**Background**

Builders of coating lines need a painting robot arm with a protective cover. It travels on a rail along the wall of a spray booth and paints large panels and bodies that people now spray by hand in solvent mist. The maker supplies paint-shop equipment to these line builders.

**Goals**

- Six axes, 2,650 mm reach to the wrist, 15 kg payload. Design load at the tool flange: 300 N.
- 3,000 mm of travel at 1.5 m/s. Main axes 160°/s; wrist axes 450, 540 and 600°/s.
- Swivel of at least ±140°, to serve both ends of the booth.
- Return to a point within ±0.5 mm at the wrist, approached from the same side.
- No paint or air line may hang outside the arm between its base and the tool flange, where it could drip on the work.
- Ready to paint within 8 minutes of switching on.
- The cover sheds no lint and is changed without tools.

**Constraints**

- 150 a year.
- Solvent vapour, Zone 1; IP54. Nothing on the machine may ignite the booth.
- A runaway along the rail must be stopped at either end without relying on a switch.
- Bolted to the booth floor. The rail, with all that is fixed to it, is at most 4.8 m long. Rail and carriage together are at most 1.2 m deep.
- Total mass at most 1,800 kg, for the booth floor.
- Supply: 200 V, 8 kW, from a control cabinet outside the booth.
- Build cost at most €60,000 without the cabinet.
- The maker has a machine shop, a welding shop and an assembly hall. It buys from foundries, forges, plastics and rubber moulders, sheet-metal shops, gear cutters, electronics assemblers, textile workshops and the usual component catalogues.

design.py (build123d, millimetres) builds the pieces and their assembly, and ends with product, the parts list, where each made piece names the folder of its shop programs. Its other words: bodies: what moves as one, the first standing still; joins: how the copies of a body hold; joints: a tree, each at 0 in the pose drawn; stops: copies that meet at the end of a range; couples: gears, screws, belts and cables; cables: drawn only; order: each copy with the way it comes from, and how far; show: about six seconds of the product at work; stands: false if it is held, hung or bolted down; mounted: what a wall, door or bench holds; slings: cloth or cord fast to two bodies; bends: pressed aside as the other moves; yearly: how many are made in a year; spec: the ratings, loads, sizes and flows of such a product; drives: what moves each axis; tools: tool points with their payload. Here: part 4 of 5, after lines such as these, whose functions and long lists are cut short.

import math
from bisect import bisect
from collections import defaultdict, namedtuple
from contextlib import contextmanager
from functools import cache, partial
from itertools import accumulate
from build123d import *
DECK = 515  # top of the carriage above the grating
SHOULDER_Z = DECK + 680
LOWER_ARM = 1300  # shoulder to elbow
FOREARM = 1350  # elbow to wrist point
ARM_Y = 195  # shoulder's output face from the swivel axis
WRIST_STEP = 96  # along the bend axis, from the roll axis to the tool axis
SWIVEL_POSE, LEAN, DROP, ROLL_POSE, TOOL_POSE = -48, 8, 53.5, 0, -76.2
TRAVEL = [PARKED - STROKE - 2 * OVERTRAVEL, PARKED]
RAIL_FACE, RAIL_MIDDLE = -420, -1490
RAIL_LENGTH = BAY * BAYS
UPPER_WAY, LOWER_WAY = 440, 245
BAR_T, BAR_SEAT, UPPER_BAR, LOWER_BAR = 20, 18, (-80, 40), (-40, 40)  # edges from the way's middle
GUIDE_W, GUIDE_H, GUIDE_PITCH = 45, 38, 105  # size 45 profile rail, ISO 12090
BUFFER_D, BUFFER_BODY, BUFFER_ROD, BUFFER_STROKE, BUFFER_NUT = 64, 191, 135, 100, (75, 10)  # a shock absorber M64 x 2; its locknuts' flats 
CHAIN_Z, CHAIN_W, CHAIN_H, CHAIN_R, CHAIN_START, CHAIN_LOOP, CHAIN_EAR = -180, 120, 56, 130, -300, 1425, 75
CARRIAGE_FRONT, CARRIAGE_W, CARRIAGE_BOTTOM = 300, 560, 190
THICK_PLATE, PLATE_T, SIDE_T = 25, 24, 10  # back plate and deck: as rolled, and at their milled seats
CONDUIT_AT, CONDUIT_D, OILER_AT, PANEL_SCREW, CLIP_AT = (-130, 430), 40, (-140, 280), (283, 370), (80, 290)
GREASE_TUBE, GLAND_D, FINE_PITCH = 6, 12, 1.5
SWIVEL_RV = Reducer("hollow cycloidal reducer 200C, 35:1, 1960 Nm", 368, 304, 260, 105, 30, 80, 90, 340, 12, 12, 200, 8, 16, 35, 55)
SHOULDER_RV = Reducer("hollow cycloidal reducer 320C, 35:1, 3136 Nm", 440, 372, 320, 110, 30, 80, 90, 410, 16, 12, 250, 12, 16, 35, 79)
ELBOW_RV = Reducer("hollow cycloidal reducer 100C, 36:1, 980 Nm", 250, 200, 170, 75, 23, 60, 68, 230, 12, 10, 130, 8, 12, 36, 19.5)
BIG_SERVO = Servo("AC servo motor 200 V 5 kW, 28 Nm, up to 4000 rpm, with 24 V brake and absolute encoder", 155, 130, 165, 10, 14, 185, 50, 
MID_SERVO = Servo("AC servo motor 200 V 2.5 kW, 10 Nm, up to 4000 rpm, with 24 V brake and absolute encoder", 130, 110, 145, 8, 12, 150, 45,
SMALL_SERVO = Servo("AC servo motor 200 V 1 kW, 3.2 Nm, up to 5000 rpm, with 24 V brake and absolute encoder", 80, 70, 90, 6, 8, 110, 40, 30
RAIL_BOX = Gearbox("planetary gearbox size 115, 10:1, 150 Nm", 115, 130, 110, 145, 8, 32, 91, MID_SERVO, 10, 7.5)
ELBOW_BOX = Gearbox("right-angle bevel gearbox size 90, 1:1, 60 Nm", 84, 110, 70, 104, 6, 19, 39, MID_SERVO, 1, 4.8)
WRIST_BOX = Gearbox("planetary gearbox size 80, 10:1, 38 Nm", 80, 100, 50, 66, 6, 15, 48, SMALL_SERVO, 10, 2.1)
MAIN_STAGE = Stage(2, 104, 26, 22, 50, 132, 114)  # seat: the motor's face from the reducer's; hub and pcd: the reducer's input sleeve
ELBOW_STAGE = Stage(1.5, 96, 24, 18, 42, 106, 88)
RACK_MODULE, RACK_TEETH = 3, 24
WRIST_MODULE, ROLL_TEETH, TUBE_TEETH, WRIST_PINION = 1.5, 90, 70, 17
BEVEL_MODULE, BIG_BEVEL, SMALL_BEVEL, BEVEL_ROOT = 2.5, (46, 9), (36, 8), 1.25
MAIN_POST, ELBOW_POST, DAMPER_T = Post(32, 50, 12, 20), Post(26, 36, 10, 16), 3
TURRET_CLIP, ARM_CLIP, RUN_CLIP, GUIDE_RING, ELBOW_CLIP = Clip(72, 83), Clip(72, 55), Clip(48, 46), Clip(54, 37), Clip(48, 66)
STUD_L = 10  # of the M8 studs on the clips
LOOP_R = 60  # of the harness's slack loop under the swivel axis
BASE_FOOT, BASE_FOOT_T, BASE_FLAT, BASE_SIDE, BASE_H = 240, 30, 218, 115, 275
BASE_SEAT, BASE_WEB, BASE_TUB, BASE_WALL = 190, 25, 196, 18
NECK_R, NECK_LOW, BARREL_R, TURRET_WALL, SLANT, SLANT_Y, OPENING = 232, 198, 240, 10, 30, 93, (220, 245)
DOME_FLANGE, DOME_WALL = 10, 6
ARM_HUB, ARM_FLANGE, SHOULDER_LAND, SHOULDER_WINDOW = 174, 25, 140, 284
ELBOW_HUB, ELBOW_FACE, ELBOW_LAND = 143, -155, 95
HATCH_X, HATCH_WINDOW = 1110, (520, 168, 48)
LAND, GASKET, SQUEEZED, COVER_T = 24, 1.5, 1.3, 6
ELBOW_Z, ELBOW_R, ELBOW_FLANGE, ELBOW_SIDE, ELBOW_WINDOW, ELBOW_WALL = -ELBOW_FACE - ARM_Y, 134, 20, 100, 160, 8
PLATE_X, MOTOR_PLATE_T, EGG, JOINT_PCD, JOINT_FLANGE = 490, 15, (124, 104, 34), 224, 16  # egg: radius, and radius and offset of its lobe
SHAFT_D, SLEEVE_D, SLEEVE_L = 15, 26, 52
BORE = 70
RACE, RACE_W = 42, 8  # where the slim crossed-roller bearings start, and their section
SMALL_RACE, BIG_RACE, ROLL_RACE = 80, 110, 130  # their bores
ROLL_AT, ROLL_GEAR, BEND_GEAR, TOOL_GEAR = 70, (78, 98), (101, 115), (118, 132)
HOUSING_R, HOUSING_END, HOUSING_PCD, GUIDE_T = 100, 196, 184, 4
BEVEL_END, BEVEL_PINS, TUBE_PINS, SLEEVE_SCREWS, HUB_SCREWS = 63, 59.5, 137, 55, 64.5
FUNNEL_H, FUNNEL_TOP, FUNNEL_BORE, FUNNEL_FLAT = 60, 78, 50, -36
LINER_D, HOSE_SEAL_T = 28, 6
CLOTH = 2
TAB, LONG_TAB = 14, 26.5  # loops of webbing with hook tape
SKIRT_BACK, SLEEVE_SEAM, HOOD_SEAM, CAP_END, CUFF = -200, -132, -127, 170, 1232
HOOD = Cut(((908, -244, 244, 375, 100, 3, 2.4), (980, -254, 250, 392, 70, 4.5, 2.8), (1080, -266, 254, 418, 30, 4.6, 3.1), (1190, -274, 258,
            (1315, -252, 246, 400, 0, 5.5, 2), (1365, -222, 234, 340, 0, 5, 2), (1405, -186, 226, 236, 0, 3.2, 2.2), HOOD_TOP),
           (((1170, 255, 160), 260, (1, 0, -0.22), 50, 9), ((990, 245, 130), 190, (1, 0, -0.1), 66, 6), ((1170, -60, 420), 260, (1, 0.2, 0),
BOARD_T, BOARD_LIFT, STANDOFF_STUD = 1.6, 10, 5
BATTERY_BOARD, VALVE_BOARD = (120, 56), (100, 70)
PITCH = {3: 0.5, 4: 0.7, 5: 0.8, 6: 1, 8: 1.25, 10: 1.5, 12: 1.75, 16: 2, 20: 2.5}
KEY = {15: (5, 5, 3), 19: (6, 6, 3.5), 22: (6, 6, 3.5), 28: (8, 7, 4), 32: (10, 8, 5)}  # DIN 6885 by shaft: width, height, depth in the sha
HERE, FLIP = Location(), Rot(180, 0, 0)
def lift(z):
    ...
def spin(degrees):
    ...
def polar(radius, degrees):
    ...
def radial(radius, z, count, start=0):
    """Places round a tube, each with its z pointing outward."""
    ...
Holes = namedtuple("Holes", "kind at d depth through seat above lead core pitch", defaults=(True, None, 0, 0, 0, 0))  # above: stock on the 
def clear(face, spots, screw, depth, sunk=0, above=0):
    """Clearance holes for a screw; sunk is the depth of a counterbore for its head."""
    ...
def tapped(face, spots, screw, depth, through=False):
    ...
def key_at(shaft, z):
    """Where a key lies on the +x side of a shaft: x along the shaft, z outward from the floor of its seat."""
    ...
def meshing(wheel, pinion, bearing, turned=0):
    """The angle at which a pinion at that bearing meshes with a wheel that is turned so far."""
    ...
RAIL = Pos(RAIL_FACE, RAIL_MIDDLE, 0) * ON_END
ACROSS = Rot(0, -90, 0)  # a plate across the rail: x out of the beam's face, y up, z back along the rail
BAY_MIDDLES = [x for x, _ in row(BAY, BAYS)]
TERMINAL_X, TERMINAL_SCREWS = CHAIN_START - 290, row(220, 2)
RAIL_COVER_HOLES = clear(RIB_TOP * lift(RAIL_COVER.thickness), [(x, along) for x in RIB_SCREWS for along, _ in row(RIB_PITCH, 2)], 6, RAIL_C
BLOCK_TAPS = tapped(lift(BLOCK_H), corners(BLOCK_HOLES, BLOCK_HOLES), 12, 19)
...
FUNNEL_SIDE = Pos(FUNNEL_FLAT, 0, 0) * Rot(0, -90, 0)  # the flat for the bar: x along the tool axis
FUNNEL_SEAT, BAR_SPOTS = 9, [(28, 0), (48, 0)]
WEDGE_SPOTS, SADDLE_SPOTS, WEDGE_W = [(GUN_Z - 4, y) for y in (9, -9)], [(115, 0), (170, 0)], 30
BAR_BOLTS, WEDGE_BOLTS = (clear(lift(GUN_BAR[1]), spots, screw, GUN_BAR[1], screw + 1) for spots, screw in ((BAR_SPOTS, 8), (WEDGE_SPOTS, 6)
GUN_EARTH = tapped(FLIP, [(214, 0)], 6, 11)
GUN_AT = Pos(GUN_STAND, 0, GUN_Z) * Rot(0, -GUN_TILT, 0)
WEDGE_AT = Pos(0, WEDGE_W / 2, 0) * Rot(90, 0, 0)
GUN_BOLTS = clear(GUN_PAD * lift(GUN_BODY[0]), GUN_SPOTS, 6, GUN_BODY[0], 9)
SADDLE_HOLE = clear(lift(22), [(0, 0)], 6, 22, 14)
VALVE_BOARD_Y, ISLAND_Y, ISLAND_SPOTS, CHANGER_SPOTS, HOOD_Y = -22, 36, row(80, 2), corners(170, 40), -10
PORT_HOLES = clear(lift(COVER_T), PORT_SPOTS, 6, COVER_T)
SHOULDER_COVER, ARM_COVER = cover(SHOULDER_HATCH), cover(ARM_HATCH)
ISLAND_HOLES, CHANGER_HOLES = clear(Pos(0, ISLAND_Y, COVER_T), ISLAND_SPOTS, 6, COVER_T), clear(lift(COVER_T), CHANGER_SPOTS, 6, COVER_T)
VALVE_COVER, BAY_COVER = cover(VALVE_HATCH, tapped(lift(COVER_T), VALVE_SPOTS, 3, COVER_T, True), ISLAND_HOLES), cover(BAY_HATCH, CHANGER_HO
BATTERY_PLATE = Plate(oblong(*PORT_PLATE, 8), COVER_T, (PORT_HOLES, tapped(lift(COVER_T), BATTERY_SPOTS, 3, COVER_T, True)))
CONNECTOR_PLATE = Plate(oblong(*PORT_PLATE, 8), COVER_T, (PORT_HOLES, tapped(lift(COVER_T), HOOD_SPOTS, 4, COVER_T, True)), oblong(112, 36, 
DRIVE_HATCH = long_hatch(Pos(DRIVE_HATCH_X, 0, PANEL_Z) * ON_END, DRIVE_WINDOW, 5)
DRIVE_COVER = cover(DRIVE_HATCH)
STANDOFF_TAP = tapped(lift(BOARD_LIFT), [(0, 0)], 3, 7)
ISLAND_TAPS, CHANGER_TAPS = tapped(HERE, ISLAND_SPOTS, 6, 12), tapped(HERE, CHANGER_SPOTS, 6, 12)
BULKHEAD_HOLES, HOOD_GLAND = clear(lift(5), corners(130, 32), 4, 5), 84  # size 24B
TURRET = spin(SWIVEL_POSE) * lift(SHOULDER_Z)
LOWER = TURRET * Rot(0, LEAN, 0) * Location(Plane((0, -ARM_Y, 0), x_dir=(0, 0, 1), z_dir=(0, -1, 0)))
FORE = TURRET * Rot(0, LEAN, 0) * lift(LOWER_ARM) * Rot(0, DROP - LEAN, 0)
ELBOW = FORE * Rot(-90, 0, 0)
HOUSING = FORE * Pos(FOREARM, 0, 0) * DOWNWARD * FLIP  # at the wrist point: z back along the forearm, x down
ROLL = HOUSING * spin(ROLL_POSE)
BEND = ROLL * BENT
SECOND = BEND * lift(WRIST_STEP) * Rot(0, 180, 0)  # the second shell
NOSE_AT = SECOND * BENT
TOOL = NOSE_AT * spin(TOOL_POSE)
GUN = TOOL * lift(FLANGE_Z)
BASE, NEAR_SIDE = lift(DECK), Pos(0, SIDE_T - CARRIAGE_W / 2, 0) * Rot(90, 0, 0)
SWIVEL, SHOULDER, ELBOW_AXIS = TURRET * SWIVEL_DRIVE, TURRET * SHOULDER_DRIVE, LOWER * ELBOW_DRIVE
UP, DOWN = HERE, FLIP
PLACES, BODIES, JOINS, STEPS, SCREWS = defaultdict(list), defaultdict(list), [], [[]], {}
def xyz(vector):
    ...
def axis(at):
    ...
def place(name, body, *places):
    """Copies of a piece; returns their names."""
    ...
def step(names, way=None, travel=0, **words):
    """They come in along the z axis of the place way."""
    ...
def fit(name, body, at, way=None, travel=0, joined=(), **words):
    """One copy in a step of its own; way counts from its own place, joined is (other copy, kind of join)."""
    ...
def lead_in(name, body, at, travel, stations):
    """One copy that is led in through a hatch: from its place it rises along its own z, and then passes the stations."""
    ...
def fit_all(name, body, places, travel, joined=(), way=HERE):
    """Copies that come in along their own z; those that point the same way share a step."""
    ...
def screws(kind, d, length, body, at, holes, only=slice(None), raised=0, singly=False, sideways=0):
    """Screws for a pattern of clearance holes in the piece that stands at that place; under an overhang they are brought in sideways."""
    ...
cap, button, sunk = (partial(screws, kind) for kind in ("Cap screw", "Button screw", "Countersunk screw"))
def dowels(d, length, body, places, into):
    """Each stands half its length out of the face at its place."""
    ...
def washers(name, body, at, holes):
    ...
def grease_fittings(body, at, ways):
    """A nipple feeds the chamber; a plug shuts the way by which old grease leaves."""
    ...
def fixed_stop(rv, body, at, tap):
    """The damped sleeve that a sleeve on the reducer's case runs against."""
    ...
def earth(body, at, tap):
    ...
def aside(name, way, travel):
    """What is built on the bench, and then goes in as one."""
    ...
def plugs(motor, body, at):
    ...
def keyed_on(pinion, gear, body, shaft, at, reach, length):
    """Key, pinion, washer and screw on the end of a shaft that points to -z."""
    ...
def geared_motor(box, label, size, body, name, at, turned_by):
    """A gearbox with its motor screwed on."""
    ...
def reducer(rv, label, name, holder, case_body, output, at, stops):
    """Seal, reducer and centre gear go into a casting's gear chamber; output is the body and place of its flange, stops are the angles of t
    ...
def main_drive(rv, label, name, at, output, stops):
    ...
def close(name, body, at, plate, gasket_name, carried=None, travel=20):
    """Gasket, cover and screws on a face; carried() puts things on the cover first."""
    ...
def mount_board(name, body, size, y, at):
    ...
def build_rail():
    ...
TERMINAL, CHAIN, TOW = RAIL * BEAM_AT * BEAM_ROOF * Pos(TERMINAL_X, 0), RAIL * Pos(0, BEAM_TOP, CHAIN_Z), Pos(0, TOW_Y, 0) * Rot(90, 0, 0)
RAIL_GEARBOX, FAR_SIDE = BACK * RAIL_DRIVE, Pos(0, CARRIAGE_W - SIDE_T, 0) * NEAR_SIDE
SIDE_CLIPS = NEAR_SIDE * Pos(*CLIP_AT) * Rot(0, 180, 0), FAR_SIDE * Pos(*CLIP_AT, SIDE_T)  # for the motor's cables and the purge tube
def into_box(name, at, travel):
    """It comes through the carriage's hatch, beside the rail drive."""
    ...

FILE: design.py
def build_carriage():
    with aside("carriage", BACK, 200):  # the box is purged, so all its seams are welded right round
        back = fit("Back plate", "carriage", BACK)
        deck = fit("Deck plate", "carriage", lift(DECK - PLATE_T), Rot(0, 90, 0), 20, (back, "weld"))
        frame = fit("Hatch frame", "carriage", DRIVE_HATCH.face, Rot(90, 0, 0), 20, (deck, "weld"))
        sides = [fit("Side plate", "carriage", at, way, 20, (back, "weld")) for at, way in ((NEAR_SIDE, UP), (FAR_SIDE, DOWN))]
        floor = fit("Floor plate", "carriage", lift(CARRIAGE_BOTTOM), DOWN, 50, (back, "weld"))
        JOINS.extend([side, other, "weld"] for side in sides for other in (deck, floor, frame))
        JOINS.append([floor, frame, "weld"])
    inner = [spot for spot in BLOCK_BOLTS.at if abs(spot.position.X) < INSIDE_W / 2]
    cap(12, 40, "carriage", BACK, BLOCK_BOLTS._replace(at=[spot for spot in BLOCK_BOLTS.at if spot not in inner]))
    for spot in inner:
        into_box("Cap screw M12x40", BACK * spot, 45)
    turned_by = 90 + 180 / RACK_TEETH + math.degrees(math.remainder(-RAIL_MIDDLE, TOOTH_STEP) / (RACK_MODULE * RACK_TEETH / 2))
    with aside("rail drive", BACK, 720):
        train = geared_motor(RAIL_BOX, "Rail", "Mid motor", "carriage", "rail", RAIL_GEARBOX, turned_by)
        pinion = keyed_on("Rack pinion", RACK_PINION, "rail pinion", train.output, RAIL_GEARBOX * spin(turned_by), RAIL_BOX.reach, RAIL_KEY)
    cap(RAIL_BOX.m, 25, "carriage", RAIL_GEARBOX, box_holes(RAIL_BOX), singly=True)
    plugs(MID_SERVO, "carriage", RAIL_GEARBOX * motor_seat(RAIL_BOX))
    for name, at in (("Conduit elbow", NEAR_SIDE * Pos(*CONDUIT_AT, SIDE_T)), ("Blanking plug", FAR_SIDE * Pos(*CONDUIT_AT) * FLIP)):
        fit(name, "carriage", at, UP, 25)
        into_box("Conduit locknut", at * lift(-SIDE_T) * FLIP, 12)
    for at in SIDE_CLIPS:
        into_box("Cable clip", at, 10)
        outside = clear(lift(-SIDE_T) * FLIP, [(0, 0)], 6, SIDE_T)
        washers("Bonded seal", "carriage", at, outside)
        button(6, 20, "carriage", at, outside, raised=BONDED_SEAL[2])
    for at in (NEAR_SIDE * Pos(*OILER_AT) * FLIP, BACK * Pos(*GREASE_HOLE, PLATE_T)):
        into_box("Tube gland", at, GLAND_THREAD + 2)
    fit("Gland plug", "carriage", FAR_SIDE * Pos(*OILER_AT) * FLIP, UP, GLAND_THREAD + 2)  # the far side's unused holes, and those of the lifting eyes, are plugged
    screws("Set screw", 6, 8, "carriage", FAR_SIDE, tapped(Pos(*OILER_AT) * FLIP, OILER_SCREWS, 6, SIDE_T), raised=-0.5)
    screws("Set screw", 16, 20, "carriage", lift(DECK - PLATE_T), EYE_TAPS, raised=-0.5)
    fit("Lubricator", "carriage", NEAR_SIDE * Pos(*OILER_AT, SIDE_T), UP, 25)
    cap(6, 12, "carriage", NEAR_SIDE * Pos(*OILER_AT, SIDE_T), OILER_HOLES)
    close("Drive cover", "carriage", DRIVE_HATCH.face, DRIVE_COVER, "Drive gasket", travel=70)
    with aside("front panel", Rot(0, 90, 0), 60):
        front = fit("Front panel", "carriage", lift(PANEL_Z))
        fit_all("Clinch nut", "carriage", [lift(PANEL_Z) * at * lift(-PANEL.thickness) * FLIP for at in PANEL_HOLES.at], 5, (front, "press"))
    button(6, 20, "carriage", lift(PANEL_Z), PANEL_HOLES, raised=SIDE_T)
    step([*place("Drag chain", "frame", CHAIN), *place("Chain bracket", "carriage", CHAIN)], CHAIN, 500)
    fit("Tow arm", "carriage", TOW, Rot(0, 90, 0), 400)
    cap(8, 20, "carriage", TOW, TOW_HOLES[0])
    for body, length, holes in (("frame", 12, CHAIN_HOLES[0]), ("carriage", 10, CHAIN_HOLES[1])):
        cap(6, length, body, CHAIN, holes)
    for x in BAY_MIDDLES:
        fit("Rail cover", "frame", RAIL * Pos(x, 0, 0) * ACROSS, Rot(-90, 0, 0), 450)
        button(6, 12, "frame", RAIL * Pos(x, 0, 0) * ACROSS, RAIL_COVER_HOLES)
    dowels(12, 30, "carriage", [BASE * Pos(spot) for spot in BASE_DOWELS], deck)
    fit("Base clip", "carriage", BASE * BASE_CLIP_AT, UP, 10)
    cap(6, 16, "carriage", BASE * BASE_CLIP_AT, BASE_CLIP_HOLES)
    return train._replace(pinion=pinion, wheel="Rack-1")


def build_base_and_turret():
    with aside("base and turret", UP, 60):
        fit("Base", "carriage", BASE)
        fixed_stop(SWIVEL_RV, "carriage", BASE, SWIVEL_STOP)
        earth("carriage", BASE, BASE_EARTH)
        with aside("turret", UP, 120):
            fit("Turret", "turret", TURRET)
            grease_fittings("turret", TURRET, SWIVEL_GREASE)
            grease_fittings("turret", TURRET, SHOULDER_GREASE)
            swivel = main_drive(SWIVEL_RV, "Swivel", "swivel", SWIVEL, ("carriage", BASE * lift(BASE_SEAT)), [15])
            shoulder = main_drive(SHOULDER_RV, "Shoulder", "shoulder", SHOULDER, ("lower arm", LOWER * FLIP), [-11, 214])
            fit("Turret clip", "turret", TURRET * TURRET_CLIP_SEAT[1].at[0], UP, STUD_L + 2)
        cap(SWIVEL_RV.out_m, 50, "carriage", BASE, SWIVEL_BOLTS)
        close("Battery plate", "carriage", BASE * PORTS[0], BATTERY_PLATE, "Port gasket", partial(mount_board, "Battery board", "carriage", BATTERY_BOARD, 0), 50)
        close("Connector plate", "carriage", BASE * PORTS[1], CONNECTOR_PLATE, "Port gasket", connector, 40)
        close("Purge unit", "carriage", BASE * PORTS[2], PORT_HOLES, "Port gasket", travel=35)
    cap(20, 50, "carriage", BASE, clear(lift(BASE_FOOT_T), BASE_BOLTS, 20, BASE_FOOT_T))
    return swivel, shoulder


ELBOW_GEARBOX = seat_of(ELBOW_RV, ELBOW_AXIS)


def build_lower_arm():
    with aside("lower arm", LOWER, 60):
        arm = fit("Lower arm", "lower arm", LOWER)
        fixed_stop(SHOULDER_RV, "lower arm", LOWER, ARM_STOP)
        grease_fittings("lower arm", LOWER, ELBOW_GREASE)
        for name, at in zip(("Arm clip", "Run clip", "Guide ring"), ARM_HOLDS):
            lead_in(name, "lower arm", LOWER * at, STUD_L + 2, [LOWER * spot for spot in (at * lift(50), Pos(HATCH_X, 50, 10), Pos(HATCH_X, 50, 2 * ELBOW_LAND))])
        wheel, hub, output = reducer(ELBOW_RV, "Elbow", "elbow", arm, "lower arm", ("forearm", ELBOW * lift(ELBOW_Z) * FLIP), ELBOW_AXIS, [15])
        turned_by = meshing(ELBOW_STAGE.wheel, ELBOW_STAGE.pinion, 0)
        with aside("elbow drive", LOWER, 190):
            train = geared_motor(ELBOW_BOX, "Elbow", "Mid motor", "lower arm", "elbow", ELBOW_GEARBOX, turned_by)
            pinion = keyed_on("Elbow pinion", ELBOW_PINION, "elbow pinion", train.output, ELBOW_GEARBOX * spin(turned_by), ELBOW_BOX.reach, ELBOW_KEY)
        cap(ELBOW_BOX.m, 20, "lower arm", ELBOW_GEARBOX, box_holes(ELBOW_BOX))
        plugs(MID_SERVO, "lower arm", ELBOW_GEARBOX * motor_seat(ELBOW_BOX))
    cap(SHOULDER_RV.out_m, 50, "lower arm", LOWER, out_bolts(SHOULDER_RV, HERE, ARM_FLANGE))
    fit("Arm clip", "lower arm", LOWER * ARM_CLIP_SEAT[1].at[0], UP, STUD_L + 2)
    return train._replace(pinion=pinion, wheel=wheel, hub=(hub, output))


# Bevel pairs mesh on +x, half a pitch apart. From the flange inward each small bevel is turned so far about its own axis:
SMALL_HALF, BIG_HALF = 180 / SMALL_BEVEL[0], 180 / BIG_BEVEL[0]
IDLER_TURN, INNER_TURN = SMALL_HALF - TOOL_POSE, 2 * SMALL_HALF - TOOL_POSE
WRIST_AXES = ("roll", "bend", "tool")
PINION_TURNS = [meshing(teeth, WRIST_PINION, bearing, ROLL_POSE + turned_by) for (bearing, _), teeth, turned_by in zip(wrist_shafts(), (ROLL_TEETH, TUBE_TEETH, TUBE_TEETH), (0, BIG_HALF, INNER_TURN))]
LINES = [HOUSING * Pos(shaft.position) * spin(turned_by) for shaft, turned_by in zip(SHAFTS, PINION_TURNS)]  # each shaft from gearbox to pinion
WRIST_GEARBOXES = [HOUSING * shaft * lift(FOREARM - PLATE_X) for shaft in SHAFTS]


def build_forearm():
    with aside("elbow housing", ELBOW, 60):
        housing = fit("Elbow housing", "forearm", ELBOW)
        fixed_stop(ELBOW_RV, "forearm", ELBOW, ELBOW_STOP)
    bolts = out_bolts(ELBOW_RV, lift(ELBOW_Z), ELBOW_FLANGE)
    washers("Washer M12", "forearm", ELBOW, bolts)
    cap(ELBOW_RV.out_m, 40, "forearm", ELBOW, bolts, raised=BOLT_WASHER[2])
    fit("Elbow clip", "forearm", ELBOW * ELBOW_CLIP_SEAT[1].at[0], UP, STUD_L + 2)
    dowels(6, 32, "forearm", [ELBOW * JOINT * Pos(*spot, MOTOR_PLATE_T / 2) for spot in JOINT_DOWELS], housing)
    trains = []
    with aside("wrist motors", ELBOW * JOINT, 330):
        plate = fit("Motor plate", "forearm", ELBOW * JOINT)
        fit("Plate bushing", "forearm", ELBOW * JOINT * PLATE_FACE, UP, 20, (plate, "press"))
        for name, at, turned_by, (bearing, _) in zip(WRIST_AXES, WRIST_GEARBOXES, PINION_TURNS, wrist_shafts()):
            with aside(name + " drive", at, 60):
                trains.append(geared_motor(WRIST_BOX, "Wrist", "Wrist motor", "forearm", name, at, turned_by - bearing))
                fit(f"Key 5x{SHAFT_KEY}", name + " pinion", at * spin(turned_by - bearing) * key_at(SHAFT_D, gear_width(WRIST_BOX) / 2 - WRIST_BOX.reach), UP, 8, (trains[-1].output, "press"))
                plugs(SMALL_SERVO, "forearm", at * motor_seat(WRIST_BOX))
        cap(WRIST_BOX.m, 20, "forearm", ELBOW * JOINT, WRIST_BOX_HOLES)
    fit("Forearm", "forearm", FORE, Rot(0, 90, 0), 50)
    cap(8, 45, "forearm", FORE, clear(ROOT_SEAT, JOINT_SPOTS, 8, JOINT_FLANGE), singly=True)
    for name, line in zip(WRIST_AXES, LINES):
        with aside(name + " shaft", line * DOWN, 700):
            start = line * lift(PINION_END + 2)
            shaft = fit("Drive shaft", name + " pinion", start)
            for end in (start, start * lift(SHAFT_L) * FLIP):
                fit("Coupling", name + " pinion", end * lift(-SLEEVE_L / 2 - 1), DOWN, 30)
                fit("Spring pin 5x26", name + " pinion", end * radial(-SLEEVE_D / 2, SHAFT_PIN[1], 1, 90)[0], UP, 30, (shaft, "press"))
    dowels(6, 22, "forearm", [FORE * TIP * Pos(*spot, GUIDE_T / 2) for spot in HOUSING_DOWELS], "Forearm-1")
    return trains


def rollers(bore, inner_body, outer_body, at, way=None, travel=0):
    """A slim crossed-roller bearing; returns its inner and its outer ring."""
    rings = [*place(f"Roller bearing {bore} inner", inner_body, at), *place(f"Roller bearing {bore} outer", outer_body, at)]
    step(rings, way and at * way, travel)
    return rings


def pinned(body, at, z, into, length=8, way=UP, kind="Spring pin"):
    fit_all(f"{kind} 3x{length}", body, [at * spot for spot in radial(BORE / 2 + (0.5 if length > 8 else 0.1), z, 4, 45)], length + 4, (into, "press"), way)


def nested(name, body, bevel_name, inner_body, at, turned_by, inner_turn):
    """A big bevel with a small one running inside it."""
    big = fit(name, body, at * spin(turned_by))
    rings = rollers(SMALL_RACE, inner_body, body, at * lift(RACE), DOWN, 30)
    fit("Bore ring 96", body, at * lift(RACE - RING_W), in_place="wound")
    small = fit(bevel_name, inner_body, at * spin(inner_turn), DOWN, 130)
    JOINS.extend([[rings[0], small, "press"], [rings[1], big, "press"]])
    return big, small


def build_wrist():
    """Returns the gears that mesh, by name."""
    gears = {}
    with aside("wrist", HOUSING * DOWN, 60):
        housing = fit("Wrist housing", "forearm", HOUSING)
        grease_fittings("forearm", HOUSING, WRIST_GREASE)
        with aside("shells", ROLL * DOWN, 90):
            shell = fit("Roll shell", "roll shell", ROLL)
            with aside("tubes", ROLL, 60):
                gears["middle"], gears["inner"] = nested("Middle tube", "middle tube", "Inner tube", "inner tube", ROLL, BIG_HALF, INNER_TURN)
                gears["tool wheel"] = fit("Tool wheel", "inner tube", ROLL * spin(INNER_TURN), UP, 100)
                pinned("inner tube", ROLL * spin(INNER_TURN), TUBE_PINS, gears["inner"])
                rings = rollers(BIG_RACE, "middle tube", "roll shell", ROLL * lift(RACE), UP, 110)
                fit("Shaft ring 110", "middle tube", ROLL * lift(RACE_END), in_place="wound")
                JOINS.extend([[rings[0], gears["middle"], "press"], [rings[1], shell, "press"]])
            retainer_at = HOUSING * lift(ROLL_AT) * FLIP
            with aside("roll seal", ROLL, 90):
                fit("Roll seal", "forearm", retainer_at * lift(1.5), UP, 15, (fit("Roll retainer", "forearm", retainer_at), "press"))
            with aside("roll wheel", ROLL, 100):
                gears["roll wheel"] = fit("Roll wheel", "roll shell", ROLL)
                rings = rollers(ROLL_RACE, "roll shell", "forearm", ROLL * lift(ROLL_AT), DOWN, 35)
                JOINS.extend([[rings[0], gears["roll wheel"], "press"], [rings[1], housing, "press"]])
            sunk(4, 16, "roll shell", ROLL, SLEEVE_SINKS)
        sunk(4, 16, "forearm", retainer_at, ROLL_RETAINER.holes, sideways=50)  # the shell is turned aside for the key
        for name, line, cartridge in zip(WRIST_AXES, LINES, CARTRIDGES):
            body = name + " pinion"
            with aside(body, line, 120):
                gears[body] = pinion = fit(body.capitalize(), body, line)
                fit("Needle bearing", "forearm", line * lift(cartridge.race), UP, PINION_END - cartridge.race + 5)
                fit("Long spacer" if name == "roll" else "Short spacer", "forearm", line * lift(cartridge.race + FRONT_BEARING[2]), UP, PINION_END - cartridge.race)
                rings = [*place("Bearing 6002 inner", body, line * lift(REAR_RACE)), *place("Bearing 6002 outer", "forearm", line * lift(REAR_RACE))]
                step(rings, line, PINION_END - REAR_RACE + 5)
                JOINS.append([rings[0], pinion, "press"])
                fit("Circlip 15", body, line * lift(HOUSING_END), UP, 35, (pinion, "snap"))
                fit(f"Key 5x{SHAFT_KEY}", body, line * key_at(SHAFT_D, PINION_KEY), UP, 8, (pinion, "press"))
        guide = fit("Hose guide", "forearm", HOUSING * HOUSING_BACK, UP, 40)
        sunk(4, 12, "forearm", HOUSING * HOUSING_BACK, GUIDE_SINKS)
        fit("Liner bushing", "forearm", HOUSING * HOUSING_BACK * lift(GUIDE_T), UP, 10, (guide, "press"))
    cap(6, 80, "forearm", HOUSING, HOUSING_BOLTS)
    with aside("bend gears", BEND, 40):
        gears["bend"], gears["idler in"] = nested("Bend bevel", "bend shell", "Wrist bevel", "idler", BEND, 0, -IDLER_TURN)
        gears["idler out"] = fit("Idler bevel", "idler", SECOND * spin(IDLER_TURN), DOWN, 30)
        pinned("idler", SECOND * spin(IDLER_TURN), WRIST_STEP - BEVEL_PINS, gears["idler out"], way=DOWN)
        rings = rollers(BIG_RACE, "bend shell", "roll shell", BEND * lift(RACE), UP, 45)
        JOINS.extend([[rings[0], gears["bend"], "press"], [rings[1], shell, "press"]])
    with aside("bend seal", BEND, 35):
        fit("Bend seal", "roll shell", BEND * lift(RACE_END + 1.5), UP, 15, (fit("Bend retainer", "roll shell", BEND * lift(RACE_END)), "press"))
    sunk(3, 16, "roll shell", BEND * lift(RACE_END), BEND_RETAINER.holes)
    second = fit("Bend shell", "bend shell", SECOND, DOWN, 40)
    sunk(4, 16, "bend shell", SECOND, HUB_SINKS)
    with aside("tool gear", TOOL, 40):
        gears["tool"] = fit("Wrist bevel", "flange", TOOL)
        rings = rollers(SMALL_RACE, "flange", "bend shell", TOOL * lift(RACE), UP, 25)
        JOINS.extend([[rings[0], gears["tool"], "press"], [rings[1], second, "press"]])
    with aside("tool seal", TOOL, 20):
        fit("Tool seal", "bend shell", NOSE_AT * lift(RACE_END + 1.5), UP, 10, (fit("Tool retainer", "bend shell", NOSE_AT * lift(RACE_END)), "press"))
    sunk(3, 10, "bend shell", NOSE_AT * lift(RACE_END), TOOL_RETAINER.holes)
    with aside("tool flange", TOOL, 20):
        tool_flange = fit("Tool flange", "flange", TOOL)
        dowels(6, 14, "flange", [GUN * Pos(spot) for spot in TOOL_DOWEL], tool_flange)
    pinned("flange", TOOL, BEVEL_PINS, tool_flange, 16, kind="Grooved pin")
    return gears


def build_gun():
    fit("Hose seal", "flange", TOOL * lift(BEVEL_END), UP, 20)
    fit("Gun adapter", "flange", GUN, UP, 15)
    cap(6, 16, "flange", GUN, clear(lift(FUNNEL_H), TOOL_SPOTS, 6, FUNNEL_H, FUNNEL_H - FUNNEL_SEAT))
    bar = GUN * FUNNEL_SIDE
    with aside("gun", bar * Rot(0, 90, 0), 60):
        fit("Gun bracket", "flange", bar)
        earth("flange", bar, GUN_EARTH)
        fit("Gun wedge", "flange", GUN * WEDGE_AT, Rot(0, 90, 0), 10)
        cap(6, 25, "flange", bar, WEDGE_BOLTS)
        fit("Spray gun", "flange", GUN * GUN_AT, Rot(0, 90, 0), 10)
        cap(6, 50, "flange", GUN * GUN_AT, GUN_BOLTS)
        for spot in SADDLE_SPOTS:
            fit("Hose saddle", "flange", bar * FLIP * Pos(spot), UP, 5)
            cap(6, 16, "flange", bar * FLIP * Pos(spot), SADDLE_HOLE)
    cap(8, 20, "flange", bar, BAR_BOLTS)


def valve_gear(at):
    mount_board("Valve board", "forearm", VALVE_BOARD, VALVE_BOARD_Y, at)
    fit("Valve island", "forearm", at * Pos(0, ISLAND_Y), DOWN, 10)
    washers("Bonded seal", "forearm", at, ISLAND_HOLES)
    button(6, 16, "forearm", at, ISLAND_HOLES, raised=BONDED_SEAL[2])


def paint_gear(at):
    fit("Colour changer", "forearm", at, DOWN, 10)
    washers("Bonded seal", "forearm", at, CHANGER_HOLES)
    button(6, 16, "forearm", at, CHANGER_HOLES, raised=BONDED_SEAL[2])


def connector(at):
    at = at * Pos(0, HOOD_Y, COVER_T)
    step([*place("Bulkhead", "carriage", at), *place("Connector hood", "carriage", at)], at, 30)
    cap(4, 10, "carriage", at, BULKHEAD_HOLES)


def close_covers():
    close("Forearm cover", "forearm", FORE * BAY_HATCH.face, BAY_COVER, "Forearm gasket", paint_gear, 100)
    close("Valve cover", "forearm", ELBOW * VALVE_HATCH.face, VALVE_COVER, "Valve gasket", valve_gear, 60)
    close("Arm cover", "lower arm", LOWER * ARM_HATCH.face, ARM_COVER, "Arm gasket")
    close("Shoulder cover", "lower arm", LOWER * SHOULDER_HATCH.face, SHOULDER_COVER, "Shoulder gasket")
    fit("Turret gasket", "turret", TURRET * RIM, BARREL_WAY, 300)
    fit("Turret cover", "turret", TURRET * RIM * lift(SQUEEZED), BARREL_WAY, 300)
    cap(6, 20, "turret", TURRET * RIM * lift(SQUEEZED), clear(lift(DOME_FLANGE), DOME_SPOTS, 6, DOME_FLANGE))


BARREL_WAY = RIM.inverse() * BARREL
SKIRT_AT = Location(Plane((SKIRT_BACK, 0, 0), x_dir=(0, 0, 1), z_dir=(1, 0, 0)))
HOOD_AT = spin(SWIVEL_POSE) * Location(Plane((0, HOOD_SEAM, 0), x_dir=(0, 0, 1), z_dir=(0, 1, 0)))
SLEEVE_AT = LOWER * lift(-ARM_Y - SLEEVE_SEAM)


def dress():
    """Each section of the suit turns with its link; tabs with hook tape and a cuff band keep it there."""
    drape = partial(fit, in_place="tied")  # the panels are sewn on the bench, and the sections wrapped round the links and shut with hook tape
    tabs = [fit("Long tab", "carriage", BASE * radial(BASE_TUB + 14.6, BASE_H - 30, 1)[0], UP, 10, ("Base-1", "glue")),
            *(fit("Tab", "turret", TURRET * at, UP, 10, ("Turret-1", "glue")) for at in radial(NECK_R - 0.5, HOOD.rows[0][0] + 17 - SHOULDER_Z, 2)),
            *(fit("Tab", "lower arm", LOWER * hatch.face * lift(SQUEEZED + COVER_T), UP, 10, (name, "glue")) for hatch, name in ((SHOULDER_HATCH, "Shoulder cover-1"), (ARM_HATCH, "Arm cover-1")))]
    skirt = drape("Skirt", "carriage", SKIRT_AT)
    hood = drape("Hood", "turret", HOOD_AT)
    side = drape("Hood side", "turret", HOOD_AT * lift(-CLOTH), joined=(hood, "sew"))
    drape("Hood yoke", "turret", spin(SWIVEL_POSE) * Pos(0, -CLOTH, HOOD.rows[0][0]), joined=(side, "sew"))
    sleeve = drape("Sleeve", "lower arm", SLEEVE_AT)
    lining = drape("Sleeve lining", "lower arm", SLEEVE_AT * lift(-CLOTH), joined=(sleeve, "sew"))
    gusset = drape("Gusset", "turret", HOOD_AT * lift(SLEEVE_SEAM + CLOTH - HOOD_SEAM), joined=(hood, "sew"))
    JOINS.append([gusset, lining, "sew"])
    JOINS.extend([cloth, tape, "sew"] for cloth, tape in zip((skirt, hood, hood, sleeve, sleeve), tabs))
    near = drape("Near half", "forearm", FORE * Rot(90, 0, 0))
    far = drape("Far half", "forearm", ELBOW, joined=(near, "sew"))
    drape("Elbow cap", "forearm", ELBOW * lift(HOOD_SEAM), joined=(far, "sew"))
    band = drape("Cuff band", "forearm", FORE * Pos(CUFF - 10, 0, 0) * DOWNWARD, joined=(near, "tie"))
    JOINS.append([band, far, "tie"])


build_rail()
RAIL_TRAIN = build_carriage()
SWIVEL_TRAIN, SHOULDER_TRAIN = build_base_and_turret()
ELBOW_TRAIN = build_lower_arm()
WRIST_TRAINS = build_forearm()
GEARS = build_wrist()
build_gun()
close_covers()
dress()


# ======== Materials and finishes of what is made; catalogue names, masses and threads of what is bought

STEEL, SHEET, GEAR_STEEL, ALLOY, CAST_ALLOY = "mild steel S235", "steel DC01", "case-hardening steel 16MnCr5", "aluminium 6061-T6", "aluminium A356"
OFF_WHITE, GREY, WRIST_GREY = "#d9dad2 paint", "#9a9da0 paint", "#8b8d8f paint"
MADE = {("structural steel S355", OFF_WHITE): ["Beam"],
        (STEEL, OFF_WHITE): ["Foot web", "Foot", "Cover rib", "End plate", "Upper way bar", "Lower way bar", "Back plate", "Deck plate", "Side plate", "Floor plate", "Hatch frame", "Tow arm"],
        (SHEET, OFF_WHITE): ["Apron", "Front panel"],
        ("aluminium 5052-H32", "aluminium"): ["Rail cover"],
        ("cast iron", "#4a4d4a paint"): ["Base"],
        (CAST_ALLOY, GREY): ["Turret", "Turret cover", "Lower arm", "Elbow housing", "Forearm"],
        (CAST_ALLOY, WRIST_GREY): ["Roll shell", "Bend shell"],
        (ALLOY, "aluminium"): ["Motor plate", "Shoulder cover", "Arm cover", "Valve cover", "Forearm cover", "Drive cover", "Battery plate", "Connector plate", "Hose guide", "Long spacer", "Short spacer",
                               "Wrist housing", "Roll retainer", "Bend retainer", "Tool retainer", "Gun adapter", "Gun bracket", "Gun wedge"],
        (GEAR_STEEL, "steel"): ["Rack pinion", "Main pinion", "Elbow pinion", "Centre gear", "Elbow centre gear", "Roll pinion", "Bend pinion", "Tool pinion", "Roll wheel", "Tool wheel",
                                "Middle tube", "Inner tube", "Bend bevel", "Wrist bevel", "Idler bevel"],
        ("steel C45", "blackened steel"): ["Stop sleeve", "Elbow stop sleeve", "Drive shaft", "Coupling"],
        ("stainless steel 303", "stainless steel"): ["Tool flange"],
        ("rubber NBR", "black rubber"): ["Shoulder gasket", "Arm gasket", "Valve gasket", "Forearm gasket", "Drive gasket", "Port gasket", "Turret gasket"],
        ("rubber FKM", "black rubber"): ["Hose seal"],
        ("FR4", "green"): ["Battery board", "Valve board"],
        ("fabric", "#eceaf2 fabric"): ["Skirt", "Hood", "Hood side", "Hood yoke", "Gusset", "Sleeve", "Sleeve lining", "Elbow cap", "Near half", "Far half"]}

def thread_at(at, d, length, male=False, pitch=None):
    return {"male": male, "d": d, "pitch": pitch or PITCH[d], "from": xyz(at.position), "to": xyz((at * lift(-length)).position)}


def bought(name, material, finish, grams, *threads):
    """threads: patterns of tapped holes, or single threads."""
    threads = [one for holes in threads for one in ([thread_at(at, holes.d, holes.depth) for at in holes.at] if isinstance(holes, Holes) else [holes])]
    return {"bought": name, "material": material, "finish": finish, "grams": round(grams, 1), **({"threads": threads} if threads else {})}


def motor_parts(label, motor):
    share = lambda part: 1000 * motor.kg * part
    return {f"{label} motor stator": bought(motor.name, "steel", "black paint", share(0.56)), f"{label} motor brake": bought(motor.name, "steel", "black paint", share(0.15)),
            f"{label} motor encoder": bought(motor.name, "aluminium", "#b0261e paint", share(0.03), *(thread_at(at * lift(SOCKET_L), d, SOCKET_L, True, 1) for at, d in zip(sockets(motor), (motor.plug, SIGNAL_PLUG)))),
            f"{label} motor rotor": bought(motor.name, "steel", "steel", share(0.26), *[shaft_tap(motor.shaft, motor.reach)] * (motor is BIG_SERVO))}


def gearbox_parts(label, box):
    return {f"{label} gearbox": bought(box.name, "steel", "dark grey paint", 820 * box.kg, box_motor_taps(box), *[box_holes(box)] * (box is WRIST_BOX)),
            f"{label} gearbox output": bought(box.name, "steel", "steel", 160 * box.kg, *[shaft_tap(box.shaft, box.reach)] * (box is not WRIST_BOX)),
            f"{label} gearbox input": bought(box.name, "steel", "steel", 20 * box.kg)}


def seal_part(seal, kind="FKM rotary shaft seal"):
    return bought(f"{kind} {seal.shaft:.0f} x {seal.bore:.0f} x {seal.width:g}", "rubber FKM", "#5a3a2c rubber", 0.0016 * (seal.bore ** 2 - seal.shaft ** 2) * seal.width)


def reducer_parts(label, rv, seal):
    return {f"{label} reducer case": bought(rv.name, "steel", "blackened steel", 380 * rv.kg), f"{label} reducer output": bought(rv.name, "steel", "steel", 590 * rv.kg, out_taps(rv)),
            f"{label} reducer input": bought(rv.name, "steel", "steel", 30 * rv.kg, hub_taps(rv)), f"{label} seal": seal_part(seal)}


STUD, CONDUIT_NIPPLE = thread_at(HERE, 8, STUD_L, True), thread_at(HERE, CONDUIT_D, CONDUIT_THREAD, True, 1.5)
GLAND_NIPPLE = thread_at(HERE, GLAND_D, GLAND_THREAD, True, FINE_PITCH)
KEYS, SPRING_PINS, DOWELS = {32: RAIL_KEY, 28: MAIN_KEY, 19: ELBOW_KEY, 15: SHAFT_KEY}, ((5, 26), (3, 8)), ((12, 30), (6, 32), (6, 22), (6, 14))
STANDARD = {"Cap screw": "ISO4762", "Button screw": "ISO7380", "Countersunk screw": "ISO10642", "Set screw": "ISO4026"}
BOUGHT = {"Profile rail": bought(f"profile rail size 45 x {RAIL_LENGTH}", "hardened steel", "steel", 10.4 * RAIL_LENGTH),
          "Guide block": bought("ball guide block size 45, narrow, with wipers", "hardened steel", "steel", 2740, BLOCK_TAPS),
          "Rack": bought(f"hardened and ground rack, module 3, 29 x 29 x {RAIL_LENGTH} in butted lengths, drilled to order", "hardened steel", "blackened steel", 5.6 * RAIL_LENGTH),
          "Rail buffer": bought(f"hydraulic safety shock absorber M{BUFFER_D} x 2, stroke {BUFFER_STROKE}, 3000 J a stroke", "steel", "blackened steel", 3700, thread_at(HERE, BUFFER_D, BUFFER_BODY, True, 2)),
          "Buffer locknut": bought(f"locknut M{BUFFER_D} x 2", "steel", "blackened steel", 130, thread_at(lift(BUFFER_NUT[1]), BUFFER_D, BUFFER_NUT[1], pitch=2)),
          **{name: bought(f"polyurethane tube 90 Shore A, {post.d} x {DAMPER_T}, cut to {post.length // 2}", "TPU", "#c9a227 rubber", post.d * post.length / 170) for name, post in (("Stop damper", MAIN_POST), ("Elbow stop damper", ELBOW_POST))},
          **{name: bought(f"lined, hinged cable clamp {clip.bore} on a stud M8", "steel", "zinc steel", 2 * clip.bore, STUD) for name, clip in (("Turret clip", TURRET_CLIP), ("Arm clip", ARM_CLIP), ("Run clip", RUN_CLIP), ("Elbow clip", ELBOW_CLIP))},
          "Base clip": bought(f"lined, split cable clamp {TURRET_CLIP.bore} with two feet", "steel", "zinc steel", 290),
          "Guide ring": bought(f"hinged cable guide ring {GUIDE_RING.bore}, smooth inside, on a stud M8", "steel", "zinc steel", 2 * GUIDE_RING.bore, STUD),
          "Plate bushing": bought(f"cable grommet for a {PLATE_WAY} hole", "rubber NBR", "black rubber", 11),
          "Liner bushing": bought(f"sealing grommet for a {BORE} hole and a {LINER_D} tube", "rubber FKM", "black rubber", 34),
          "Grease nipple": bought("grease nipple DIN 71412 A M6 x 1", "steel", "zinc steel", 3, thread_at(HERE, 6, NIPPLE_THREAD, True)),
          "Earth lug": bought("angled crimp ring terminal M6", "copper", "tin", 3),
          "Bonded seal": bought("bonded seal M6, FKM", "steel", "zinc steel", 0.6),
          "Washer M12": {"bought": "ISO7089 M12"}, "Clinch nut": {"bought": "CLINCH M6"},
          "Terminal box": bought("Ex e terminal box 190 x 130 x 96 with bulkhead unions", "aluminium", GREY, 2400),
          **{name: bought("drag chain 104 x 44 inside, radius 130, with end brackets", "PA6", "black plastic", grams) for name, grams in (("Drag chain", 2500), ("Chain bracket", 120))},
          "Conduit elbow": bought("conduit elbow M40 x 1.5, IP68, with O-ring and a sealing insert for two cables", "PA6", "black plastic", 70, CONDUIT_NIPPLE),
          "Blanking plug": bought("blanking plug M40 x 1.5, IP68, with O-ring", "PA6", "black plastic", 20, CONDUIT_NIPPLE),
          "Tube gland": bought("cable gland M12 x 1.5 for 3 to 6.5, IP68, with O-ring", "brass", "nickel", 12, GLAND_NIPPLE),
          "Gland plug": bought("blanking plug M12 x 1.5, IP68, with O-ring", "brass", "nickel", 9, GLAND_NIPPLE),
          "Conduit locknut": bought("locknut M40 x 1.5", "brass", "nickel", 40, thread_at(lift(6), CONDUIT_D, 6, pitch=1.5)),
          "Cable clip": bought("conduit clip 32 with brass insert M6", "PA6", "black plastic", 25, CLIP_TAP),
          "Lubricator": bought("gas-driven grease lubricator 250 cm3 with bracket", "PA6", "#3a3a34 plastic", 620),
          **motor_parts("Main", BIG_SERVO), **motor_parts("Mid", MID_SERVO), **motor_parts("Wrist", SMALL_SERVO),
          **gearbox_parts("Rail", RAIL_BOX), **gearbox_parts("Elbow", ELBOW_BOX), **gearbox_parts("Wrist", WRIST_BOX),
          **reducer_parts("Swivel", SWIVEL_RV, SWIVEL_SEAL), **reducer_parts("Shoulder", SHOULDER_RV, SHOULDER_SEAL), **reducer_parts("Elbow", ELBOW_RV, ELBOW_SEAL),
          "Tube seal": seal_part(TUBE_SEAL), "Elbow tube seal": seal_part(ELBOW_TUBE_SEAL),
          **{f"{name} seal": seal_part(holder.seal, "FKM rotary shaft seal, machined to size,") for name, holder in (("Roll", ROLL_RETAINER), ("Bend", BEND_RETAINER), ("Tool", TOOL_RETAINER))},
          **{f"Round plug {d}": bought(f"keyed circular plug M{d}, IP67", "zinc", "nickel", 3 * d, thread_at(lift(SOCKET_L), d, SOCKET_L, pitch=1)) for d in (23, 17)},
          **{f"Key {KEY[shaft][0]}x{length}": bought(f"parallel key DIN 6885 A {KEY[shaft][0]} x {KEY[shaft][1]} x {length}", "steel", "steel", 0.007 * KEY[shaft][0] * KEY[shaft][1] * length) for shaft, length in KEYS.items()},
          **{f"End washer {shaft}": bought(f"shaft end washer {shaft + 6} x {WASHER_T}", "steel", "blackened steel", 0.017 * (shaft + 6) ** 2) for shaft in (32, 28, 19)},
          **{f"Spring pin {d}x{length}": bought(f"coiled spring pin ISO 8748 {d} x {length}", "spring steel", "blackened steel", 0.005 * d * d * length) for d, length in SPRING_PINS},
          **{f"Roller bearing {bore} {ring}": bought(f"slim crossed-roller bearing {bore} x {bore + 2 * RACE_W} x {RACE_W}", "bearing steel", "steel", 0.7 * bore) for bore in (SMALL_RACE, BIG_RACE, ROLL_RACE) for ring in ("inner", "outer")},
          **{f"Bearing 6002 {ring}": bought("deep-groove ball bearing 6002 2RS, {} x {} x {}".format(*REAR_BEARING), "bearing steel", "steel", 15) for ring in ("inner", "outer")},
          "Needle bearing": bought("needle roller bearing NKS 20, {} x {} x {}".format(*FRONT_BEARING), "bearing steel", "steel", 49),
          "Grooved pin 3x16": bought("grooved pin ISO 8740 3 x 16", "steel", "blackened steel", 0.9),
          "Bore ring 96": {**bought("spiral retaining ring for a 96 bore", "spring steel", "blackened steel", 12), "flexible": True},
          "Shaft ring 110": {**bought("spiral retaining ring for a 110 shaft", "spring steel", "blackened steel", 14), "flexible": True},
          "Circlip 15": {**bought("circlip DIN 471 15 x 1", "spring steel", "blackened steel", 0.7), "flexible": True},
          "Standoff": bought(f"hexagon spacer M3 x {BOARD_LIFT}, male and female", "brass", "nickel", 2, STANDOFF_TAP, thread_at(HERE, 3, STANDOFF_STUD, True)),
          "Spray gun": bought("automatic air spray gun, 1.2 nozzle, 4 bar", "stainless steel", "#33363a paint", 950),
          "Hose saddle": bought("twin hose saddle 10", "PP", "black plastic", 14),
          "Colour changer": bought("colour changer with valves for paint, solvent, flushing air and spray air, and air-driven dosing pump", "stainless steel", "stainless steel", 4200, CHANGER_TAPS),
          "Valve island": bought("valve island, four 3/2 pilot valves 24 V 1 W", "aluminium", "aluminium", 320, ISLAND_TAPS),
          **{name: bought("modular heavy connector size 24B, 40 A, with signal and fluid modules", "aluminium", "#55585a paint", grams) for name, grams in (("Bulkhead", 420), ("Connector hood", 520))},
          "Purge unit": bought("Ex p purge unit 24 V 5 W, two outlets of 150 l/min, with regulator, flow and pressure switch", "aluminium", "#4a4d4a paint", 3200),
          **{name: bought(f"conductive webbing tab 30 x {high}, with silvered hook tape and conductive adhesive", "fabric", "white fabric", high / 5) for name, high in (("Tab", TAB), ("Long tab", LONG_TAB))},
          "Cuff band": bought("elastic band 20 wide, endless", "rubber", "#eceaf2 fabric", 18),
          **{f"Dowel {d}x{length}": {"bought": f"ISO2338 {d}x{length}"} for d, length in DOWELS},
          **{name: {"bought": f"{STANDARD[kind]} M{d}x{length}"} for name, (kind, d, length) in SCREWS.items()}}


def copies(name, piece):
    return [at * piece for at in PLACES[name]]


# ======== Joints, gearing and drives

def hinge(name, on_body, moves, at, limits=None):
    return {"name": name, "type": "hinge", "on": on_body, "moves": moves, "at": xyz(at.position), "axis": axis(at), **({"range": limits} if limits else {})}


def couple(follows, drive, ratio, *between, **words):
    return {"follows": follows, "drive": drive, "ratio": ratio, "between": list(between), **words}


def drive(joint, train, rated, peak, speed, **words):
    return {"joint": joint, "by": [train.stator, train.rotor], "rated": rated, "peak": peak, "speed": speed, "brake": True, **words}


ELBOW_POSE = LEAN - DROP  # the elbow counts upward from square
JOINTS = [{"name": "rail", "type": "slide", "on": "frame", "moves": "carriage", "at": xyz((RAIL * Pos(-RAIL_MIDDLE, UPPER_WAY, BAR_SEAT + GUIDE_H)).position), "axis": [0, 1, 0], "range": TRAVEL},
          hinge("swivel", "carriage", "turret", SWIVEL, [-160 - SWIVEL_POSE, 160 - SWIVEL_POSE]),
          hinge("shoulder", "turret", "lower arm", SHOULDER, [-65 - LEAN, 130 - LEAN]),
          hinge("elbow", "lower arm", "forearm", ELBOW_AXIS, [-64 - ELBOW_POSE, 260 - ELBOW_POSE]),
          hinge("roll", "forearm", "roll shell", ROLL, [-720, 720]),
          hinge("bend", "roll shell", "bend shell", BEND, [-720, 720]),
          hinge("tool", "bend shell", "flange", TOOL, [-720, 720]),
          hinge("middle tube", "roll shell", "middle tube", ROLL), hinge("idler", "bend shell", "idler", BEND), hinge("inner tube", "middle tube", "inner tube", ROLL)]
COUPLES = [couple("middle tube", "bend", -1, GEARS["middle"], GEARS["bend"]), couple("idler", "tool", 1, GEARS["idler out"], GEARS["tool"]), couple("inner tube", "idler", -1, GEARS["inner"], GEARS["idler in"])]


def gearbox_stage(name, body, box, at, train):
    """The output and the input of a bought gearbox, both on the body that carries it."""
    JOINTS.extend([hinge(name + " pinion", body, name + " pinion", at), hinge(name + " rotor", body, name + " rotor", at * motor_seat(box))])
    COUPLES.append(couple(name + " rotor", name + " pinion", box.ratio, train.input, train.output, unit=True))


def reducer_stage(name, body, rv, at, train, pinion, sense):
    """The reducer's centre gear and the pinion that turns it; sense is -1 where the case turns and the output stands."""
    stage = stage_of(rv)
    JOINTS.append(hinge(name + " gear", body, name + " gear", at))
    COUPLES.extend([couple(name + " gear", name, -sense * rv.ratio, *train.hub, unit=True), couple(pinion, name + " gear", -stage.wheel / stage.pinion, train.pinion, train.wheel)])


gearbox_stage("rail", "carriage", RAIL_BOX, RAIL_GEARBOX, RAIL_TRAIN)
COUPLES.append(couple("rail pinion", "rail", math.degrees(2 / (RACK_MODULE * RACK_TEETH)), RAIL_TRAIN.pinion, RAIL_TRAIN.wheel))
for name, rv, at, train, sense in (("swivel", SWIVEL_RV, SWIVEL, SWIVEL_TRAIN, -1), ("shoulder", SHOULDER_RV, SHOULDER, SHOULDER_TRAIN, 1)):
    JOINTS.append(hinge(name + " rotor", "turret", name + " rotor", seat_of(rv, at)))
    reducer_stage(name, "turret", rv, at, train, name + " rotor", sense)
reducer_stage("elbow", "lower arm", ELBOW_RV, ELBOW_AXIS, ELBOW_TRAIN, "elbow pinion", 1)
gearbox_stage("elbow", "lower arm", ELBOW_BOX, ELBOW_GEARBOX, ELBOW_TRAIN)
# Each tube of the wrist turns with those round it, so its pinion follows the sum of their angles; each term of that sum stands as a couple of its own
for name, at, train, wheel, teeth, tubes in zip(WRIST_AXES, WRIST_GEARBOXES, WRIST_TRAINS, ("roll wheel", "middle", "tool wheel"), (ROLL_TEETH, TUBE_TEETH, TUBE_TEETH), (1, 2, 3)):
    COUPLES.extend(couple(name + " pinion", tube, -teeth / WRIST_PINION, GEARS[name + " pinion"], GEARS[wheel]) for tube in ("roll", "middle tube", "inner tube")[:tubes])
    gearbox_stage(name, "forearm", WRIST_BOX, at, train)
DRIVES = [drive("rail", RAIL_TRAIN, 2500, 6000, 1500), drive("swivel", SWIVEL_TRAIN, 1960, 4900, 160), drive("shoulder", SHOULDER_TRAIN, 3136, 7840, 160), drive("elbow", ELBOW_TRAIN, 980, 2450, 160),
          drive("roll", WRIST_TRAINS[0], 150, 300, 450), drive("bend", WRIST_TRAINS[1], 115, 230, 540, **{"with": "roll"}), drive("tool", WRIST_TRAINS[2], 115, 230, 600, **{"with": "bend"})]  # the tool motor turns with the roll as well


# ======== Cables and hoses

def via(body, at, point=(0, 0, 0), heading=(0, 0, 1)):
    """A point of a cable's way and its heading there, in the coordinates of a place."""
    return body, (at * Pos(*point)).position, (at * Pos(*heading)).position.sub(at.position).normalized()


def into(body, at, reach=0):
    """The end of a cable on something that stands so far out along z."""
    return via(body, at, (0, 0, reach), (0, 0, -1))


def clipped(body, at, seat, clip):
    return via(body, at * seat[1].at[0], (0, 0, clip.height), EAST)


def strand(trunk, slot, start=HERE):
    """One cable's way in a bundle: it keeps its slot from station to station, without twist. At the first, the slots' x is that of the place start."""
    across, before, way = start.x_axis.direction, trunk[0][2], []
    for body, point, heading in trunk:
        across, before = across - (before + heading) * (across.dot(heading) / (1 + before.dot(heading))), heading
        way.append((body, point + across * slot[0] + heading.cross(across) * slot[1], heading))
    return way


def cable(d, finish, *way):
    return {"d": d, "finish": finish, "through": [[body, xyz(point), xyz(heading)] for body, point, heading in way]}


def plug_ends(body, motor, seat):
    return [into(body, seat * socket, PLUG_L) for socket in sockets(motor)]


EAST, WEST, NORTH, SOUTH, FALLING = (1, 0, 0), (-1, 0, 0), (0, 1, 0), (0, -1, 0), (0, 0, -1)
POWER, SIGNAL, CONTROL, AIR, PAINT_HOSE, CONDUIT = "#e0701c rubber", "#2e7d4a rubber", "#85888c rubber", "#5fa8dc plastic", "#8fc4ea plastic", "black rubber"
EARTH, LINER = "#b5c42a rubber", "white plastic"
BULKHEAD = BASE * PORTS[1] * Pos(0, HOOD_Y, SQUEEZED + COVER_T)
PIN = lambda x, y=0: via("carriage", BULKHEAD, (x, y, -22), FALLING)
# The harness is of torsion cable and hose for 360 degrees a metre either way. Its clips are shut with each axis in the middle of its range. It lies loose, and twists,
# from base clip to turret clip (swivel), from there to the arm clip in the hub (shoulder), and from the run clip through the guide ring to the elbow clip (elbow).
TO_TURRET = [*(via("carriage", BASE * BASE_CLIP_AT, (0, 0, z), FALLING) for z in (16, 0)), via("carriage", BASE, (0, -LOOP_R, -LOOP_R), NORTH), via("carriage", BASE),
             via("turret", SWIVEL, (0, 0, SWIVEL_RV.height + MAIN_STAGE.seat))]
TO_ARM = [*TO_TURRET, clipped("turret", TURRET, TURRET_CLIP_SEAT, TURRET_CLIP), via("turret", TURRET, (0, -35, 0), SOUTH), via("lower arm", LOWER, (0, 0, 10)),
          clipped("lower arm", LOWER, ARM_CLIP_SEAT, ARM_CLIP), via("lower arm", LOWER * ARM_HOLDS[0], (0, 0, ARM_CLIP.height), EAST)]
TO_ELBOW = [*TO_ARM, via("lower arm", LOWER * ARM_HOLDS[1], (0, 0, RUN_CLIP.height), EAST), via("lower arm", LOWER, (930, 92, 36), EAST), via("lower arm", LOWER, (1135, 92, 40), EAST),
            via("lower arm", LOWER * ARM_HOLDS[2], (0, 0, GUIDE_RING.height), EAST), via("lower arm", LOWER, (LOWER_ARM - 30, 48, 64), (0.55, -0.83, 0.05)),
            via("lower arm", LOWER, (LOWER_ARM, 0, 14), FALLING), via("forearm", ELBOW), clipped("forearm", ELBOW, ELBOW_CLIP_SEAT, ELBOW_CLIP)]
TO_FOREARM = [*TO_ELBOW, via("forearm", ELBOW, (190, 0, 0), EAST), via("forearm", ELBOW, (PLATE_X + 30, 0, 0), EAST)]
TO_GUN = [via("forearm", FORE, (1020, 0, 0), EAST), via("forearm", HOUSING, (0, 0, HOUSING_END), FALLING), via("roll shell", ROLL, (0, 0, WRIST_STEP / 2), FALLING), via("bend shell", BEND, (0, 0, WRIST_STEP / 2)),
          via("flange", TOOL, (0, 0, WRIST_STEP / 2)), via("flange", GUN, (0, 0, FUNNEL_H))]
SLOTS = [polar(5.8 * math.sqrt(k + 0.5), 137.5 * k) for k in range(11)] + [polar(29, bearing) for bearing in (205, 265, 325, 25, 85, 145)] + [polar(19.7, 72.5)]
BAY_FACE, VALVE_FACE = FORE * BAY_HATCH.face * lift(SQUEEZED), ELBOW * VALVE_HATCH.face * lift(SQUEEZED)
VALVE_BOARD_AT, BATTERY_BOARD_AT = VALVE_FACE * Pos(0, VALVE_BOARD_Y, -BOARD_LIFT) * FLIP, BASE * PORTS[0] * lift(SQUEEZED - BOARD_LIFT) * FLIP
PURGE = BASE * PORTS[2] * lift(SQUEEZED - 30) * FLIP


def from_base(k, trunk):
    """The k-th strand of the harness, from its contact in the bulkhead."""
    return [PIN(1.5 * SLOTS[k][0], -0.4 * SLOTS[k][1]), *strand(trunk, SLOTS[k])]


def lug(body, at, tap):
    return into(body, at * tap.at[0] * LUG_BARREL)


def through_wrist(slot):
    """A line's way to its own hole in the hose seal."""
    return strand(TO_GUN[::-1], slot, GUN)[::-1]


def through_chain(side):
    """A conduit from the terminal box to the chain's moving end."""
    middle = CHAIN_H / 2 + CHAIN_R
    return [via("frame", CHAIN, (TERMINAL_X + 95, CHAIN_H / 2, side), EAST), via("frame", CHAIN, (CHAIN_START, CHAIN_H / 2, side), EAST), via("carriage", CHAIN, (CHAIN_LOOP, CHAIN_H / 2, side), EAST),
            via("carriage", CHAIN, (CHAIN_LOOP + CHAIN_R, middle, side), NORTH), via("carriage", CHAIN, (CHAIN_LOOP, middle + CHAIN_R, side), WEST), via("carriage", CHAIN, (CHAIN_END, middle + CHAIN_R, side), WEST)]
